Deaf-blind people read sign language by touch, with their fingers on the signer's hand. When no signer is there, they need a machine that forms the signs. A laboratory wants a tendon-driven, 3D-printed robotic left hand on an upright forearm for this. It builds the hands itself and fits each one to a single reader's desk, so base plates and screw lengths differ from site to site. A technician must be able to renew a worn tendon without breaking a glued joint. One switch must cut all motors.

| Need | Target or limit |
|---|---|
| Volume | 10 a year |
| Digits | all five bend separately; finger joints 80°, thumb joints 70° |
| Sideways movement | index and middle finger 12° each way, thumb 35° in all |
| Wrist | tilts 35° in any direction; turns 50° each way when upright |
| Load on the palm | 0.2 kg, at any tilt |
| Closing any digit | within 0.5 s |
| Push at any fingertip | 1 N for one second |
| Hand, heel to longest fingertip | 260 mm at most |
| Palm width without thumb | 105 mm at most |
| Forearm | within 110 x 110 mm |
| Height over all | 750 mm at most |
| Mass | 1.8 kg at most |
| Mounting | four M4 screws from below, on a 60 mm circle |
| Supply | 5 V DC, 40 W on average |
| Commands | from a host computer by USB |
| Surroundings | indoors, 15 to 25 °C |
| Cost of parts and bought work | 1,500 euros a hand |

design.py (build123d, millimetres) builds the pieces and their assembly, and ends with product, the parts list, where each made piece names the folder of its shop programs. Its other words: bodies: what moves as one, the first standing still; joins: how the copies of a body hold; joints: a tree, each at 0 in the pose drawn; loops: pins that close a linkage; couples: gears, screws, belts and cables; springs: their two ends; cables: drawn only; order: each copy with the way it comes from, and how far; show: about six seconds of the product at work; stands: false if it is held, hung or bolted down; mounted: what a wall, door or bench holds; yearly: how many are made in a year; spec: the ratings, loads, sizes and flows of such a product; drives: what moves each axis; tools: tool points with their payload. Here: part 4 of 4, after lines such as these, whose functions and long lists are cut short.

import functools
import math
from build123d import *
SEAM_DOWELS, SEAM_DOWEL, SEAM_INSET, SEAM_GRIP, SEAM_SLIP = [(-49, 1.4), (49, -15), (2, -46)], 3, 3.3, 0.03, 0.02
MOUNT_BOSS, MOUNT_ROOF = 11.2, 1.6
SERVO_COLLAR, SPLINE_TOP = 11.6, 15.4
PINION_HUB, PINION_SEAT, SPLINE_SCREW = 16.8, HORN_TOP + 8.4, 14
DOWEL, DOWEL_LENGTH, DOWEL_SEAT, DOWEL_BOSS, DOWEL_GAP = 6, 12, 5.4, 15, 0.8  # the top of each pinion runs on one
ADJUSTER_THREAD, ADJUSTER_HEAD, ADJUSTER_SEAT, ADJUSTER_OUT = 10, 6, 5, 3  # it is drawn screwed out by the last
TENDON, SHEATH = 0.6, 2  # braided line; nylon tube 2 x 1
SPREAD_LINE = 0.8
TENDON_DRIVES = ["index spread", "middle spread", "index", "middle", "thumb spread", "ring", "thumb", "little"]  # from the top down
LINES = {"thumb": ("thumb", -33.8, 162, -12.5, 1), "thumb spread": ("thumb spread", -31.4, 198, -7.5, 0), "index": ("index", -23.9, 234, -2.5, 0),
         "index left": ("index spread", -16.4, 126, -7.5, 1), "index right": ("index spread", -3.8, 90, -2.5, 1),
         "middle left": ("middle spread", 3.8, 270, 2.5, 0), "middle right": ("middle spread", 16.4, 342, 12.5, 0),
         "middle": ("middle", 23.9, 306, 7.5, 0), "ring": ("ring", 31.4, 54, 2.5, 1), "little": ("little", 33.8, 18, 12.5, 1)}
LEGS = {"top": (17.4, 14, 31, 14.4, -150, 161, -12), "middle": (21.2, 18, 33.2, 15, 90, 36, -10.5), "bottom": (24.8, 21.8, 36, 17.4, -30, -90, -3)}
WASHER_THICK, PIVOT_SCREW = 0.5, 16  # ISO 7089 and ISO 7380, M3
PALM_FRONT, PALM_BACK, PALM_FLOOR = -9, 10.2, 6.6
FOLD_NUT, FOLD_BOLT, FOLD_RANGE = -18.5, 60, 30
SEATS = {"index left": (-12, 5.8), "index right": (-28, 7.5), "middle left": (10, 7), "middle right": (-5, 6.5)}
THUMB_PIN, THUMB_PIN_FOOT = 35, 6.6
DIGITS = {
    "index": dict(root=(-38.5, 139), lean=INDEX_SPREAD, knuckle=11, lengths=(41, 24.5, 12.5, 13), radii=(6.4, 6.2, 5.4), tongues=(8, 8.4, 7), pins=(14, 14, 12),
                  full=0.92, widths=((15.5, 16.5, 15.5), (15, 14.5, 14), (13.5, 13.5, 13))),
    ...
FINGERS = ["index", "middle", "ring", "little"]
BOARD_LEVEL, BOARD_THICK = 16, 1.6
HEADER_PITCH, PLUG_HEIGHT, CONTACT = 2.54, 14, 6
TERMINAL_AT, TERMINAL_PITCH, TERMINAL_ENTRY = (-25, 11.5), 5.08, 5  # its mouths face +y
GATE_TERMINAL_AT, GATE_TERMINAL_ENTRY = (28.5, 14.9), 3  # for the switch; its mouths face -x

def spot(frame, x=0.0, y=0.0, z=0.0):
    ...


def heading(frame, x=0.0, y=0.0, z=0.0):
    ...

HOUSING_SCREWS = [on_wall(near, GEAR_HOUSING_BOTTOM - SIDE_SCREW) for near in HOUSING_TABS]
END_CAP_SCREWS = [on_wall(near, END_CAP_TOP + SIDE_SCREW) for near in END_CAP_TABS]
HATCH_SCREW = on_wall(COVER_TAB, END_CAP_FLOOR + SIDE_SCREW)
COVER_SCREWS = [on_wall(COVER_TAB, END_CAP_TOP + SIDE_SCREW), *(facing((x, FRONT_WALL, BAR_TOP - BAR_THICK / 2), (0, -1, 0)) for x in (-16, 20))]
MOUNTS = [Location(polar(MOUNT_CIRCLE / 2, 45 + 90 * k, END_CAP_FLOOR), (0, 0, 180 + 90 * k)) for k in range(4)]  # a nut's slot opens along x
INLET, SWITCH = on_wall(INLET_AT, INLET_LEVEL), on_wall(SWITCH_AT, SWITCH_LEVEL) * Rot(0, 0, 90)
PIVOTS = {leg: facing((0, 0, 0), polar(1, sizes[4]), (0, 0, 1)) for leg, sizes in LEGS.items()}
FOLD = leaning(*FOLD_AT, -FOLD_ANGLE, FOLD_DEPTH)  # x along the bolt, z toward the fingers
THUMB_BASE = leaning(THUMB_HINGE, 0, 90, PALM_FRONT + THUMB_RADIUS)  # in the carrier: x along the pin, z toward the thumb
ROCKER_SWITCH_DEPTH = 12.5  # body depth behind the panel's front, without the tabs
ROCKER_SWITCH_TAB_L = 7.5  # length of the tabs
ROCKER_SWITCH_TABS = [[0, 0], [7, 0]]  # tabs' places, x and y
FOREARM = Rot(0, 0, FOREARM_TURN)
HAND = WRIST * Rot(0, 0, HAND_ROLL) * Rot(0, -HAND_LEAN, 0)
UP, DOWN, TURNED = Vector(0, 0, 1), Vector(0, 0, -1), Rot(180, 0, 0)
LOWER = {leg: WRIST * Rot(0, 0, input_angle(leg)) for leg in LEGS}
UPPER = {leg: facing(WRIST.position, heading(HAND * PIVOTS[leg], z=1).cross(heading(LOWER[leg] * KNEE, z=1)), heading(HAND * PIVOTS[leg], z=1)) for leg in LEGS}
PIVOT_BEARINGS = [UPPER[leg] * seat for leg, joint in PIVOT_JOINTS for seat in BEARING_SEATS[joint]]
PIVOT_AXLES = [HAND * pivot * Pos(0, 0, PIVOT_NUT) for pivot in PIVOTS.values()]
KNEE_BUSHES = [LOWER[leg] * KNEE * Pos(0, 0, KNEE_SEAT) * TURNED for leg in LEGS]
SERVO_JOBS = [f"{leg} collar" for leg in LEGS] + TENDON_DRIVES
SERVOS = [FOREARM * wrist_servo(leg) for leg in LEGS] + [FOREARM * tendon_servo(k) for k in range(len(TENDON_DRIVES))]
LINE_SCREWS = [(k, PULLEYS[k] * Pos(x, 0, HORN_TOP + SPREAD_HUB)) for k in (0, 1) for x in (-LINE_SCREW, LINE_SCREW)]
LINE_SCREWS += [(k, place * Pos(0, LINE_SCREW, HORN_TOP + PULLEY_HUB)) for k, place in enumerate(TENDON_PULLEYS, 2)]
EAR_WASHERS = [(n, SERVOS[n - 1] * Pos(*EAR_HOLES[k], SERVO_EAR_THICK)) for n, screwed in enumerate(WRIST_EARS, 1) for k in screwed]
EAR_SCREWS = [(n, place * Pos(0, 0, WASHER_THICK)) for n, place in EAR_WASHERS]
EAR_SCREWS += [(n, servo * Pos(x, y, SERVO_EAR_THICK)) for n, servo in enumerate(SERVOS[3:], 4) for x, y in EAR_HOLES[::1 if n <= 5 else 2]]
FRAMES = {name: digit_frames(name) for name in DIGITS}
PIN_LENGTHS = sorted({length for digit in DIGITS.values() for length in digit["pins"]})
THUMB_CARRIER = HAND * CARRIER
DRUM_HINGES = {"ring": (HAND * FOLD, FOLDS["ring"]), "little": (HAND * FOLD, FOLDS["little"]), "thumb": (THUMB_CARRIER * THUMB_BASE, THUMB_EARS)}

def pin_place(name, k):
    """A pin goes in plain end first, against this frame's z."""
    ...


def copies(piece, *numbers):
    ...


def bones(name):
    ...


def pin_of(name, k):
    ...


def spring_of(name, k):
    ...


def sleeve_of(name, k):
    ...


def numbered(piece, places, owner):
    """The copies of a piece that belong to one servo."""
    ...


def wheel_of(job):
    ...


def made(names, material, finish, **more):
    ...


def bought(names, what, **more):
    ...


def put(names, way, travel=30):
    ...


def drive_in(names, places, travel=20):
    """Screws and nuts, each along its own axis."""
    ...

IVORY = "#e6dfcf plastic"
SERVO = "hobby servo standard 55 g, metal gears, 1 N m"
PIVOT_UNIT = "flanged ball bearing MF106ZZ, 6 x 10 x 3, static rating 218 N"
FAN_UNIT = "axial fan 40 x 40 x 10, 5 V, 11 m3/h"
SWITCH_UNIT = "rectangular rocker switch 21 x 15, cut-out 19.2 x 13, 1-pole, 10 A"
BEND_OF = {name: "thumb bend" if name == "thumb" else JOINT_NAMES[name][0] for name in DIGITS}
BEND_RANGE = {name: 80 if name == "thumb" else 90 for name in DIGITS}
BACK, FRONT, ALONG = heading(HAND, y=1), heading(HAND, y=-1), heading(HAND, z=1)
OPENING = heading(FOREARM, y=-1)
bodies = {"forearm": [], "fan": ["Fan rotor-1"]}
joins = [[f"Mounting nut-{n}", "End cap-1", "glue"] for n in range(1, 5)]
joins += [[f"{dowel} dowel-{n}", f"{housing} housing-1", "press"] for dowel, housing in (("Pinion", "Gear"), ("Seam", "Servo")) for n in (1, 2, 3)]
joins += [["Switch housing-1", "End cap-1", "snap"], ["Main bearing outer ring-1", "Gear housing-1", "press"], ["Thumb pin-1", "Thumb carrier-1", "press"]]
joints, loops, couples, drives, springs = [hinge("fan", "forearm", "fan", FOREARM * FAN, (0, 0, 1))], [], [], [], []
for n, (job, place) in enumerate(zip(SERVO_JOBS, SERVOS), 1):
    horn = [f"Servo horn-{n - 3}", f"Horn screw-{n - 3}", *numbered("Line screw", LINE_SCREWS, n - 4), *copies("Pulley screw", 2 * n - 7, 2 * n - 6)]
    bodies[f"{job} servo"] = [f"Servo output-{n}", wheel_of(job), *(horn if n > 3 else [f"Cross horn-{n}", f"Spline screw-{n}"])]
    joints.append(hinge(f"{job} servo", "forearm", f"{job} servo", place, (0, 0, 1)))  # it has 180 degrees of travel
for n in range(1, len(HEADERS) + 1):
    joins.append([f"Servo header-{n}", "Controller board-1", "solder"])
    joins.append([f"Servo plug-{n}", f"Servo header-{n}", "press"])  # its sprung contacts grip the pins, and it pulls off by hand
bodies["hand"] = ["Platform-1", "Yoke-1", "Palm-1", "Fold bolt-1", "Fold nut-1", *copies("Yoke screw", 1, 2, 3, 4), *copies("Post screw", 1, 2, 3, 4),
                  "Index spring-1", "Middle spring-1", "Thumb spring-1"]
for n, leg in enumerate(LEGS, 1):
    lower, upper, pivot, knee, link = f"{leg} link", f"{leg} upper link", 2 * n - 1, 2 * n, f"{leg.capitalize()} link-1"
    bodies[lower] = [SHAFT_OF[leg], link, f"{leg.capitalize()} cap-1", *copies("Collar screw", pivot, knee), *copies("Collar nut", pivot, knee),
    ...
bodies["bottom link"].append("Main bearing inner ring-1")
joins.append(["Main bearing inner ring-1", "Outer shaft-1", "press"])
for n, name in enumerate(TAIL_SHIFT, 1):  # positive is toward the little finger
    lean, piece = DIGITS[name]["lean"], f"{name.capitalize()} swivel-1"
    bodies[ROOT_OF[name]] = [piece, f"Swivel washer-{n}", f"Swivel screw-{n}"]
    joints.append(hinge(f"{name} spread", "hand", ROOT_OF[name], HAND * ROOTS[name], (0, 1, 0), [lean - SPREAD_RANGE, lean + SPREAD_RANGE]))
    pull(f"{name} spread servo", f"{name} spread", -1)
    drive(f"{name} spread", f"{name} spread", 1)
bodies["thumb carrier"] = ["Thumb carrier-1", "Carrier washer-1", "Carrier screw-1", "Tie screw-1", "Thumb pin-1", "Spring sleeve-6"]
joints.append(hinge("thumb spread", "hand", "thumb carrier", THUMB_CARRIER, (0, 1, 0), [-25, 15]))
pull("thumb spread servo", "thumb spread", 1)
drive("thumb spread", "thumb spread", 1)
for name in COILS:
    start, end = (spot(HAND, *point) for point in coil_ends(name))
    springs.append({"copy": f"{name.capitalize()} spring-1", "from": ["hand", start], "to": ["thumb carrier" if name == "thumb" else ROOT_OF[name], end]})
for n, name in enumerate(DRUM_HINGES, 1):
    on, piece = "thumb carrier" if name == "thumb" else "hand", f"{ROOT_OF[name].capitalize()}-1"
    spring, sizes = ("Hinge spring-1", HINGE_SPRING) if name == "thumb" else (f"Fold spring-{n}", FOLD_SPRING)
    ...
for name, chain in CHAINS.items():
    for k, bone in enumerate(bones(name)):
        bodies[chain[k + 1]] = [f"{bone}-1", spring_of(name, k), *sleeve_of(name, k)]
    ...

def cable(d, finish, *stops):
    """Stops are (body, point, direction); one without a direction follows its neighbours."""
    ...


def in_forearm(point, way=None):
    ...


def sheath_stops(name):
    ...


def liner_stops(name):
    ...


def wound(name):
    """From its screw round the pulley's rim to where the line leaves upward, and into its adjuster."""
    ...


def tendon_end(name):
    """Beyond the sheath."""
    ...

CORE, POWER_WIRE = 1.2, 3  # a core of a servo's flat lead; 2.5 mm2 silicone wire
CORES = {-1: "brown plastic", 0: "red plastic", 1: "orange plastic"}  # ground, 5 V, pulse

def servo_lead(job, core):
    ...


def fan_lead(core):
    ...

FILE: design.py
def supply_wire(pole, finish):
    """From a solder cup of the inlet to the terminal; pole 0 is the plus."""
    mouth = (TERMINAL_AT[0] + (0.5 - pole) * TERMINAL_PITCH, TERMINAL_AT[1] + 5.5, BOARD_LEVEL + BOARD_THICK + TERMINAL_ENTRY)
    return cable(POWER_WIRE, finish, in_forearm(spot(INLET, 0, (0.5 - pole) * 7.2, -14), (-1, 0, 0)), in_forearm(mouth, (0, -1, 0)))


def switch_wire(pole):
    """From a tab of the switch to the small terminal."""
    x, y = GATE_TERMINAL_AT[0] - 3.1, GATE_TERMINAL_AT[1] + (0.5 - pole) * HEADER_PITCH
    level, tab_end = BOARD_LEVEL + BOARD_THICK + GATE_TERMINAL_ENTRY, spot(SWITCH, *ROCKER_SWITCH_TABS[pole], -ROCKER_SWITCH_DEPTH - ROCKER_SWITCH_TAB_L)
    return cable(CORE, "blue plastic", in_forearm(tab_end, heading(SWITCH, z=-1)), in_forearm((tab_end.X - 4, tab_end.Y - 4.5, tab_end.Z - 6), DOWN), in_forearm((x - 12, y, level), (1, 0, 0)), in_forearm((x, y, level), (1, 0, 0)))


# Rails: 5 V for the servos, 8 A on average and 18 A if all stall, from a 30 A supply outside. It enters by the XT60 plug and goes to the
# board's terminal, the 20 A fuse and two transistors side by side. The rocker switch works their gates, and so cuts all drives at once.
# Each of the twelve headers hangs on a resettable fuse of its own, which holds 1.6 A and trips by 2.8 A, under the 3 A of plug and lead.
# The controller runs on the host's USB, or on the switched rail through a diode. The fan, 0.2 A, runs whenever the rail is on.
# Each servo holds its own driver and potentiometer; its lead brings ground, 5 V and the pulse from one header:
# D2 index spread, D3 top collar, D4 middle, D5 middle spread, D6 index, D7 thumb, D8 thumb spread, D9 little, D10 ring,
# D11 middle collar, D12 bottom collar. There are no brakes and no other sensors.
cables = [
    *(cable(SHEATH, "#d8d5cc plastic", *sheath_stops(name)) for name in LINES),
    *(cable(SHEATH, "#d8d5cc plastic", *liner_stops(name)) for name in DRUM_HINGES),
    *(cable(SPREAD_LINE if name in SEATS else TENDON, "#5a5c50 plastic", *wound(name), *sheath_stops(name), *tendon_end(name)) for name in LINES),
    *(servo_lead(job, core) for job in SERVO_JOBS for core in CORES),
    fan_lead(-1), fan_lead(0), switch_wire(0), switch_wire(1), supply_wire(0, "red rubber"), supply_wire(1, "black rubber"),
]


# Order of assembly

def spring_steps(spring, sleeve, side, way):
    """A sleeve, if there is one, goes into its spring first."""
    if not sleeve:
        return [put(spring, way, 20)]
    return [{"group": f"sleeved {spring}", "steps": [{"put": [spring]}, put(sleeve, side, 10)]}, put(f"@sleeved {spring}", way, 30)]


def digit_steps(name):
    side, out = heading(pin_place(name, 0), z=1), heading(FRAMES[name][0], z=1)
    steps = []
    for k, bone in enumerate(bones(name)):
        steps += [*spring_steps(spring_of(name, k), sleeve_of(name, k), side, out), put(f"{bone}-1", out, 20), put(pin_of(name, k), side, 20)]
    return steps


def servo_steps(n):
    way = heading(SERVOS[n - 1], z=1)
    washers = [put(numbered("Ear washer", EAR_WASHERS, n), way, 60)] if n <= 3 else []
    return [put([f"Servo case-{n}", f"Servo output-{n}"], way, 60), *washers, put(numbered("Ear screw", EAR_SCREWS, n), way, 60)]


def link_steps(n, leg):
    arm = heading(LOWER[leg], x=1)
    cap = {"group": f"{leg} cap", "steps": [{"put": [f"{leg.capitalize()} cap-1"]}, put(copies("Collar nut", 2 * n - 1, 2 * n), -arm)]}
    return [put(f"{leg.capitalize()} link-1", arm), put(f"Knee bush-{n}", heading(KNEE_BUSHES[n - 1], z=1), 5), cap, put(f"@{leg} cap", UP, 60), put(copies("Collar screw", 2 * n - 1, 2 * n), arm)]


def pulley_steps(n):
    steps = [{"put": [wheel_of(TENDON_DRIVES[n - 1])]}, put(f"Servo horn-{n}", -OPENING), put(copies("Pulley screw", 2 * n - 1, 2 * n), -OPENING),
             put(numbered("Line screw", LINE_SCREWS, n - 1), OPENING)]
    guard = [put(f"Pulley guard-{n - 2}", OPENING), put(copies("Guard screw", 2 * n - 5, 2 * n - 4), OPENING)] if n > 2 else []
    return [*guard, {"group": f"pulley {n}", "steps": steps}, put(f"@pulley {n}", OPENING), put(f"Horn screw-{n}", OPENING)]


def pinion_steps(n):
    return [put(f"Cross horn-{n}", UP, 60), put(f"Pinion-{n}", UP, 60), put(f"Spline screw-{n}", UP, 60)]


def eye_steps(n, between):
    """A bearing from either side, and what lies between the two."""
    first, second = (put([f"Pivot bearing outer ring-{k}", f"Pivot bearing inner ring-{k}"], heading(PIVOT_BEARINGS[k - 1], z=1), 8) for k in (2 * n - 1, 2 * n))
    return [first, put(between, second["from"], 8), second]


THUMBWARD, FINGERWARD = heading(THUMB_CARRIER * THUMB_BASE, z=1), heading(HAND * FOLD, z=1)
order = [
    {"put": ["End cap-1"]}, *({"put": [f"Mounting nut-{n}"], "path": [heading(FOREARM * mount, x=MOUNT_BOSS - 1), UP * 70]} for n, mount in enumerate(MOUNTS, 1)),
    {"group": "controller", "steps": [{"put": ["Controller board-1"]}, put(copies("Servo header", *range(1, 13)), UP, 10)]},
    {"put": ["@controller"], "path": [OPENING * 1.7, UP * 70]}, put(copies("Board screw", 1, 2), UP, 70),
    put("Power inlet-1", heading(FOREARM * INLET, z=1)), put(copies("Inlet screw", 1, 2), heading(FOREARM * INLET, z=1)),
    put(["Switch housing-1", "Switch rocker-1"], heading(FOREARM * SWITCH, z=1)),
    {"group": "drives", "steps": [
        {"put": ["Forearm shell-1"]}, put(["Fan frame-1", "Fan rotor-1"], OPENING, 50), put(copies("Fan screw", 1, 2, 3, 4), -OPENING),
        {"group": "tendon drives", "steps": [
            {"put": ["Servo bed-1"]}, *(step for n in range(4, 12) for step in servo_steps(n)),
            *(step for n in range(1, 9) for step in pulley_steps(n)),
            put("Sheath bar-1", OPENING), put(copies("Bed screw", 5, 6), -OPENING), put(copies("Sheath adjuster", *range(1, 11)), UP, 12)]},
        put("@tendon drives", UP, 240), put(copies("Bed screw", 1, 2, 3, 4), OPENING, 50),
        put("Servo housing-1", UP), put(copies("Seam dowel", 1, 2, 3), UP, 10), put(copies("Housing screw", 1, 2, 3), UP, 70),
        *(step for n in (1, 2, 3) for step in servo_steps(n))]},
    put("@drives", UP, 40), *drive_in(copies("Side screw", 1, 2, 3, 4), [FOREARM * place for place in END_CAP_SCREWS]),
    *({"put": copies("Servo plug", *row), "path": [UP * (CONTACT + 1), OPENING * 40]} for row in (range(1, 7), range(7, 13))),
    *pinion_steps(1), put("Inner shaft-1", UP, 70), *pinion_steps(2), put("Middle shaft-1", UP, 70), *pinion_steps(3),
    # The wrist servos' screws are only snug until the lid has been on once, and its dowels have centred the pinions; that is no step of its own
    # On the bench: the bearing is pressed into the lid, then the outer shaft into the bearing, whose inner ring lies on a sleeve.
    {"group": "lid", "steps": [
        {"put": ["Gear housing-1"]}, put(copies("Pinion dowel", 1, 2, 3), DOWN, 40),
        put(["Main bearing outer ring-1", "Main bearing inner ring-1"], UP, 10), put("Outer shaft-1", DOWN, 55)]},
    put("@lid", UP, 80), *drive_in(copies("Side screw", 8, 9, 10), [FOREARM * place for place in HOUSING_SCREWS]),
    *(step for n, leg in list(enumerate(LEGS, 1))[::-1] for step in link_steps(n, leg)),
    {"group": "hand", "steps": [
        {"put": ["Palm-1"]}, put(["Index spring-1", "Middle spring-1", "Thumb spring-1", "Fold nut-1"], FRONT),
        put(["Index swivel-1", "Middle swivel-1"], FRONT), put(copies("Swivel washer", 1, 2), BACK), put(copies("Swivel screw", 1, 2), BACK),
        *digit_steps("middle"), *digit_steps("index"),
        put(copies("Fold spring", 1, 2), FINGERWARD), put("Ring fold-1", FINGERWARD, 40), put("Little fold-1", FINGERWARD, 40),
        put(["Ring drum-1", "Little drum-1"], FRONT), put("Fold bolt-1", heading(HAND * FOLD, x=1), 70),
        *digit_steps("ring"), *digit_steps("little"),
        {"group": "thumb", "steps": [
            {"put": ["Thumb carrier-1"]}, put("Tie screw-1", FRONT), *spring_steps("Hinge spring-1", "Spring sleeve-6", heading(THUMB_CARRIER, z=1), THUMBWARD),
            put("Thumb base-1", THUMBWARD), put("Thumb drum-1", FRONT), put("Thumb pin-1", heading(THUMB_CARRIER, z=1), 50), *digit_steps("thumb")]},
        put("@thumb", FRONT), put("Carrier washer-1", BACK), put("Carrier screw-1", BACK),
        {"group": "platform", "steps": [
            {"put": ["Platform-1"]}, *({"put": [f"Pivot nut-{2 * n + 1}"], "path": [-heading(HAND * pivot, z=8), ALONG * 20]} for n, pivot in enumerate(PIVOTS.values())),
            *drive_in(copies("Pivot axle", 1, 2, 3), PIVOT_AXLES, 8),
            put("Yoke-1", ALONG), put(copies("Yoke screw", 1, 2, 3, 4), ALONG)]},
        put("@platform", -ALONG), put(copies("Post screw", 1, 2, 3, 4), -ALONG, 40),
        *(step for n, leg in enumerate(LEGS, 1) for step in (
            {"group": f"{leg} upper link", "steps": [{"put": [f"Upper link-{n}"]}, *eye_steps(2 * n - 1, f"Pivot spacer-{n}"), *eye_steps(2 * n, f"Knee sleeve-{n}")]},
            put(f"@{leg} upper link", heading(UPPER[leg], x=1), 40), *(put(f"Pivot {piece}-{2 * n - 1}", heading(UPPER[leg], x=1)) for piece in ("washer", "screw"))))]},
    put("@hand", UP, 40),
    *(step for n, leg in enumerate(LEGS, 1) for step in (
        put(f"Pivot screw-{2 * n}", heading(UPPER[leg], y=1)),
        *({"put": [f"Pivot {piece}-{2 * n}"], "path": [heading(UPPER[leg], y=-6.2), heading(UPPER[leg], x=25, z=35)]} for piece in ("washer", "nut")))),
    # Here the three liners are glued in, the sheaths are fed through the wrist and pushed into their seats, where the lines' pull keeps them,
    # the lines are threaded, knotted, tied to their pulleys and set at the adjusters, and the three coil springs are hooked on their
    # moving pegs. With the lines untied the sheaths draw out, and the wrist lifts off its servos. None of that is a step of its own
    *(put(f"{name.capitalize()} tip-1", heading(FRAMES[name][0], z=1), 10) for name in DIGITS),
    put("Board hatch-1", OPENING), *drive_in(["Side screw-11"], [FOREARM * HATCH_SCREW]),
    put("Forearm cover-1", OPENING), *drive_in(copies("Side screw", 5, 6, 7), [FOREARM * place for place in COVER_SCREWS]),
]


def sign(seconds, collars, bent, spread=(0, 0, 0)):
    """A handshape: the three collars; thumb and fingers, as shares of their range; the spread of thumb, index and middle finger."""
    move = {f"{leg} collar": angle for leg, angle in zip(LEGS, collars)}
    move |= {BEND_OF[name]: share * BEND_RANGE[name] for name, share in zip(("thumb", *FINGERS), bent)}
    return {"move": move | dict(zip(("thumb spread", "index spread", "middle spread"), spread)), "seconds": seconds}


product = {
    "name": "Tendon-driven printed hand with a spherical parallel wrist",
    "yearly": 10,
    "pieces": {
        **made(["End cap", "Forearm shell", "Forearm cover", "Board hatch", "Top link", "Middle link", "Bottom link", "Top cap", "Middle cap", "Bottom cap",
                "Upper link", "Platform", "Yoke", "Palm", "Index swivel", "Middle swivel", "Ring fold", "Little fold", "Thumb carrier", "Thumb base",
                *(bone for name in DIGITS for bone in bones(name)), *(f"{name.capitalize()} tip" for name in DIGITS)], "PLA", IVORY),
        **made(["Servo housing", "Gear housing"], "ABS", IVORY), **made(["Servo bed"], "PA12", "white plastic"),  # the servos reach 60 C, where PLA softens
        **made(["Sheath bar", "Ring drum", "Little drum", "Thumb drum", "Spring sleeve"], "ABS", "black plastic"),
        **made(["Inner shaft", "Outer shaft", "Pinion", "Tendon pulley", "Spread pulley", "Pulley guard"], "PA12", "white plastic"),
        **made(["Middle shaft"], "acetal (POM)", "white plastic"),  # it runs between the two nylon shafts
        **made(["Pivot axle", "Pivot spacer", "Knee bush", "Knee sleeve"], "stainless steel 303", "steel"),
        **made(["Finger spring", "Knuckle spring", "Fold spring", "Hinge spring"], "spring steel", "blackened steel", flexible=True),
        **made(["Index spring", "Middle spring", "Thumb spring"], "spring steel", "steel"),
        **made(["Controller board"], "FR4", "green plastic"),
        **bought(["Servo case"], SERVO, material="pa6, glass-filled", finish="black plastic", grams=53.8),
        **bought(["Servo output"], SERVO, material="brass", finish="brass", grams=1.2, threads=[{"male": False, "d": 3, "pitch": 0.5, "from": [0, 0, SPLINE_TOP], "to": [0, 0, SPLINE_TOP - 5]}]),
        **bought(["Servo horn"], "round servo horn 21 mm, 25 teeth", material="pom", finish="black plastic", grams=1.2),
        **bought(["Cross horn"], "cross servo horn, 25 teeth, arms clipped to 16 mm", material="pom", finish="black plastic", grams=0.6),
        **bought(["Sheath adjuster"], "Bowden cable adjuster M3 x 10 for 2 mm sheath", material="brass", finish="brass", grams=1,
                 threads=[{"male": True, "d": 3, "pitch": -0.5, "from": [0, 0, 0], "to": [0, 0, -ADJUSTER_THREAD]}]),
        **bought(["Fan frame"], FAN_UNIT, material="pbt, glass-filled", finish="black plastic", grams=9.9),
        **bought(["Fan rotor"], FAN_UNIT, material="pbt, glass-filled", finish="dark grey plastic", grams=6.8),
        **bought(["Servo header"], "pin header 1x3, 2.54 mm pitch, straight, 3 A", material="pbt, glass-filled", finish="black plastic", grams=0.2),
        **bought(["Servo plug"], "servo plug, 3 poles, 2.54 mm pitch, 3 A", material="pa66", finish="black plastic", grams=0.4),
        **bought(["Power inlet"], "XT60 panel plug, keyed, 30 A", material="pa66", finish="yellow plastic", grams=6),
        **bought(["Switch housing"], SWITCH_UNIT, material="pa66", finish="black plastic", grams=3),
        **bought(["Switch rocker"], SWITCH_UNIT, material="pa66", finish="red plastic", grams=1),
        **bought(["Main bearing inner ring", "Main bearing outer ring"], "BEARING 6805"),
        **bought(["Pivot bearing inner ring"], PIVOT_UNIT, material="bearing steel 100Cr6", finish="steel", grams=0.25),
        **bought(["Pivot bearing outer ring"], PIVOT_UNIT, material="bearing steel 100Cr6", finish="blackened steel", grams=0.55),
        **bought(["Mounting nut"], "DIN1587 M4"), **bought(["Ear washer", "Pivot washer"], "ISO7089 M3"),
        **bought(["Pinion dowel"], f"ISO2338 {DOWEL}x{DOWEL_LENGTH}"), **bought(["Seam dowel"], f"ISO2338 {SEAM_DOWEL}x{DOWEL_LENGTH}"),
        **bought(["Guard screw"], "TAPPING 2.9x19"), **bought(["Fan screw"], "TAPPING 4.2x13"),
        **bought(["Board screw", "Inlet screw", "Ear screw", "Swivel screw", "Tie screw"], "TAPPING 2.9x9.5"),
        **bought(["Bed screw", "Housing screw", "Yoke screw", "Post screw"], "TAPPING 2.9x13"),
        **bought(["Line screw"], "TAPPING 2.2x6.5"), **bought(["Pulley screw"], "TAPPING 2.2x9.5"), **bought(["Carrier screw"], "TAPPING 4.2x19", finish="blackened steel"),

        **bought(["Side screw"], "WOOD 2.5x8", finish="blackened steel"), **bought(["Spline screw"], f"ISO7045 M3x{SPLINE_SCREW}"), **bought(["Horn screw"], "ISO7045 M3x5"),
        **bought(["Collar screw"], "ISO4762 M3x12", finish="zinc steel"), **bought(["Pivot screw"], f"ISO7380 M3x{PIVOT_SCREW}", finish="zinc steel"),
        **bought(["Collar nut", "Pivot nut", "Fold nut"], "ISO10511 M3"),
        **bought(["Fold bolt"], f"ISO4762 M3x{FOLD_BOLT}", finish="zinc steel"),
        **bought(["Swivel washer"], "large washer ISO7093 M3, 9 x 0.8", material="steel", finish="zinc steel", grams=0.3),
        **bought(["Carrier washer"], "large washer ISO7093 M4, 12 x 1", material="steel", finish="zinc steel", grams=0.8),
        **{"Thumb pin" if length == THUMB_PIN else f"Pin {length}": {"bought": f"grooved pin 3 x {length}, half-length taper grooves, ISO 8745", "material": "steel", "finish": "steel",
                                                                     "grams": round(0.055 * length, 1)} for length in (*PIN_LENGTHS, THUMB_PIN)},
    },
    "bodies": bodies, "joins": joins, "joints": joints, "loops": loops, "couples": couples, "drives": drives, "springs": springs,
    "cables": cables,
    "order": order,
    "tools": [{"on": "Palm-1", "at": spot(HAND, 0, PALM_FRONT, 85), "payload_kg": 0.2}],
    "show": [sign(1.2, (35, 35, 35), (0.55, 0, 0, 1, 1), (5, -10, 16)), sign(1.2, (-35, -35, -35), (0, 1, 1, 1, 0), (-22, 0, 7)),
             sign(1.2, (15, 0, -15), (0, 0, 1, 1, 1), (-15, 0, 7)), sign(1.2, (-15, 0, 15), (0.5, 0.5, 0.5, 0.5, 0.5), (10, 0, 7)),
             sign(1.2, (0, 0, 0), (0, 0, 0, 0, 0))],
    "stands": False, "mounted": ["End cap-1"],
    "spec": {"grams": 1300, "volts": 5, "watts": 40},
}
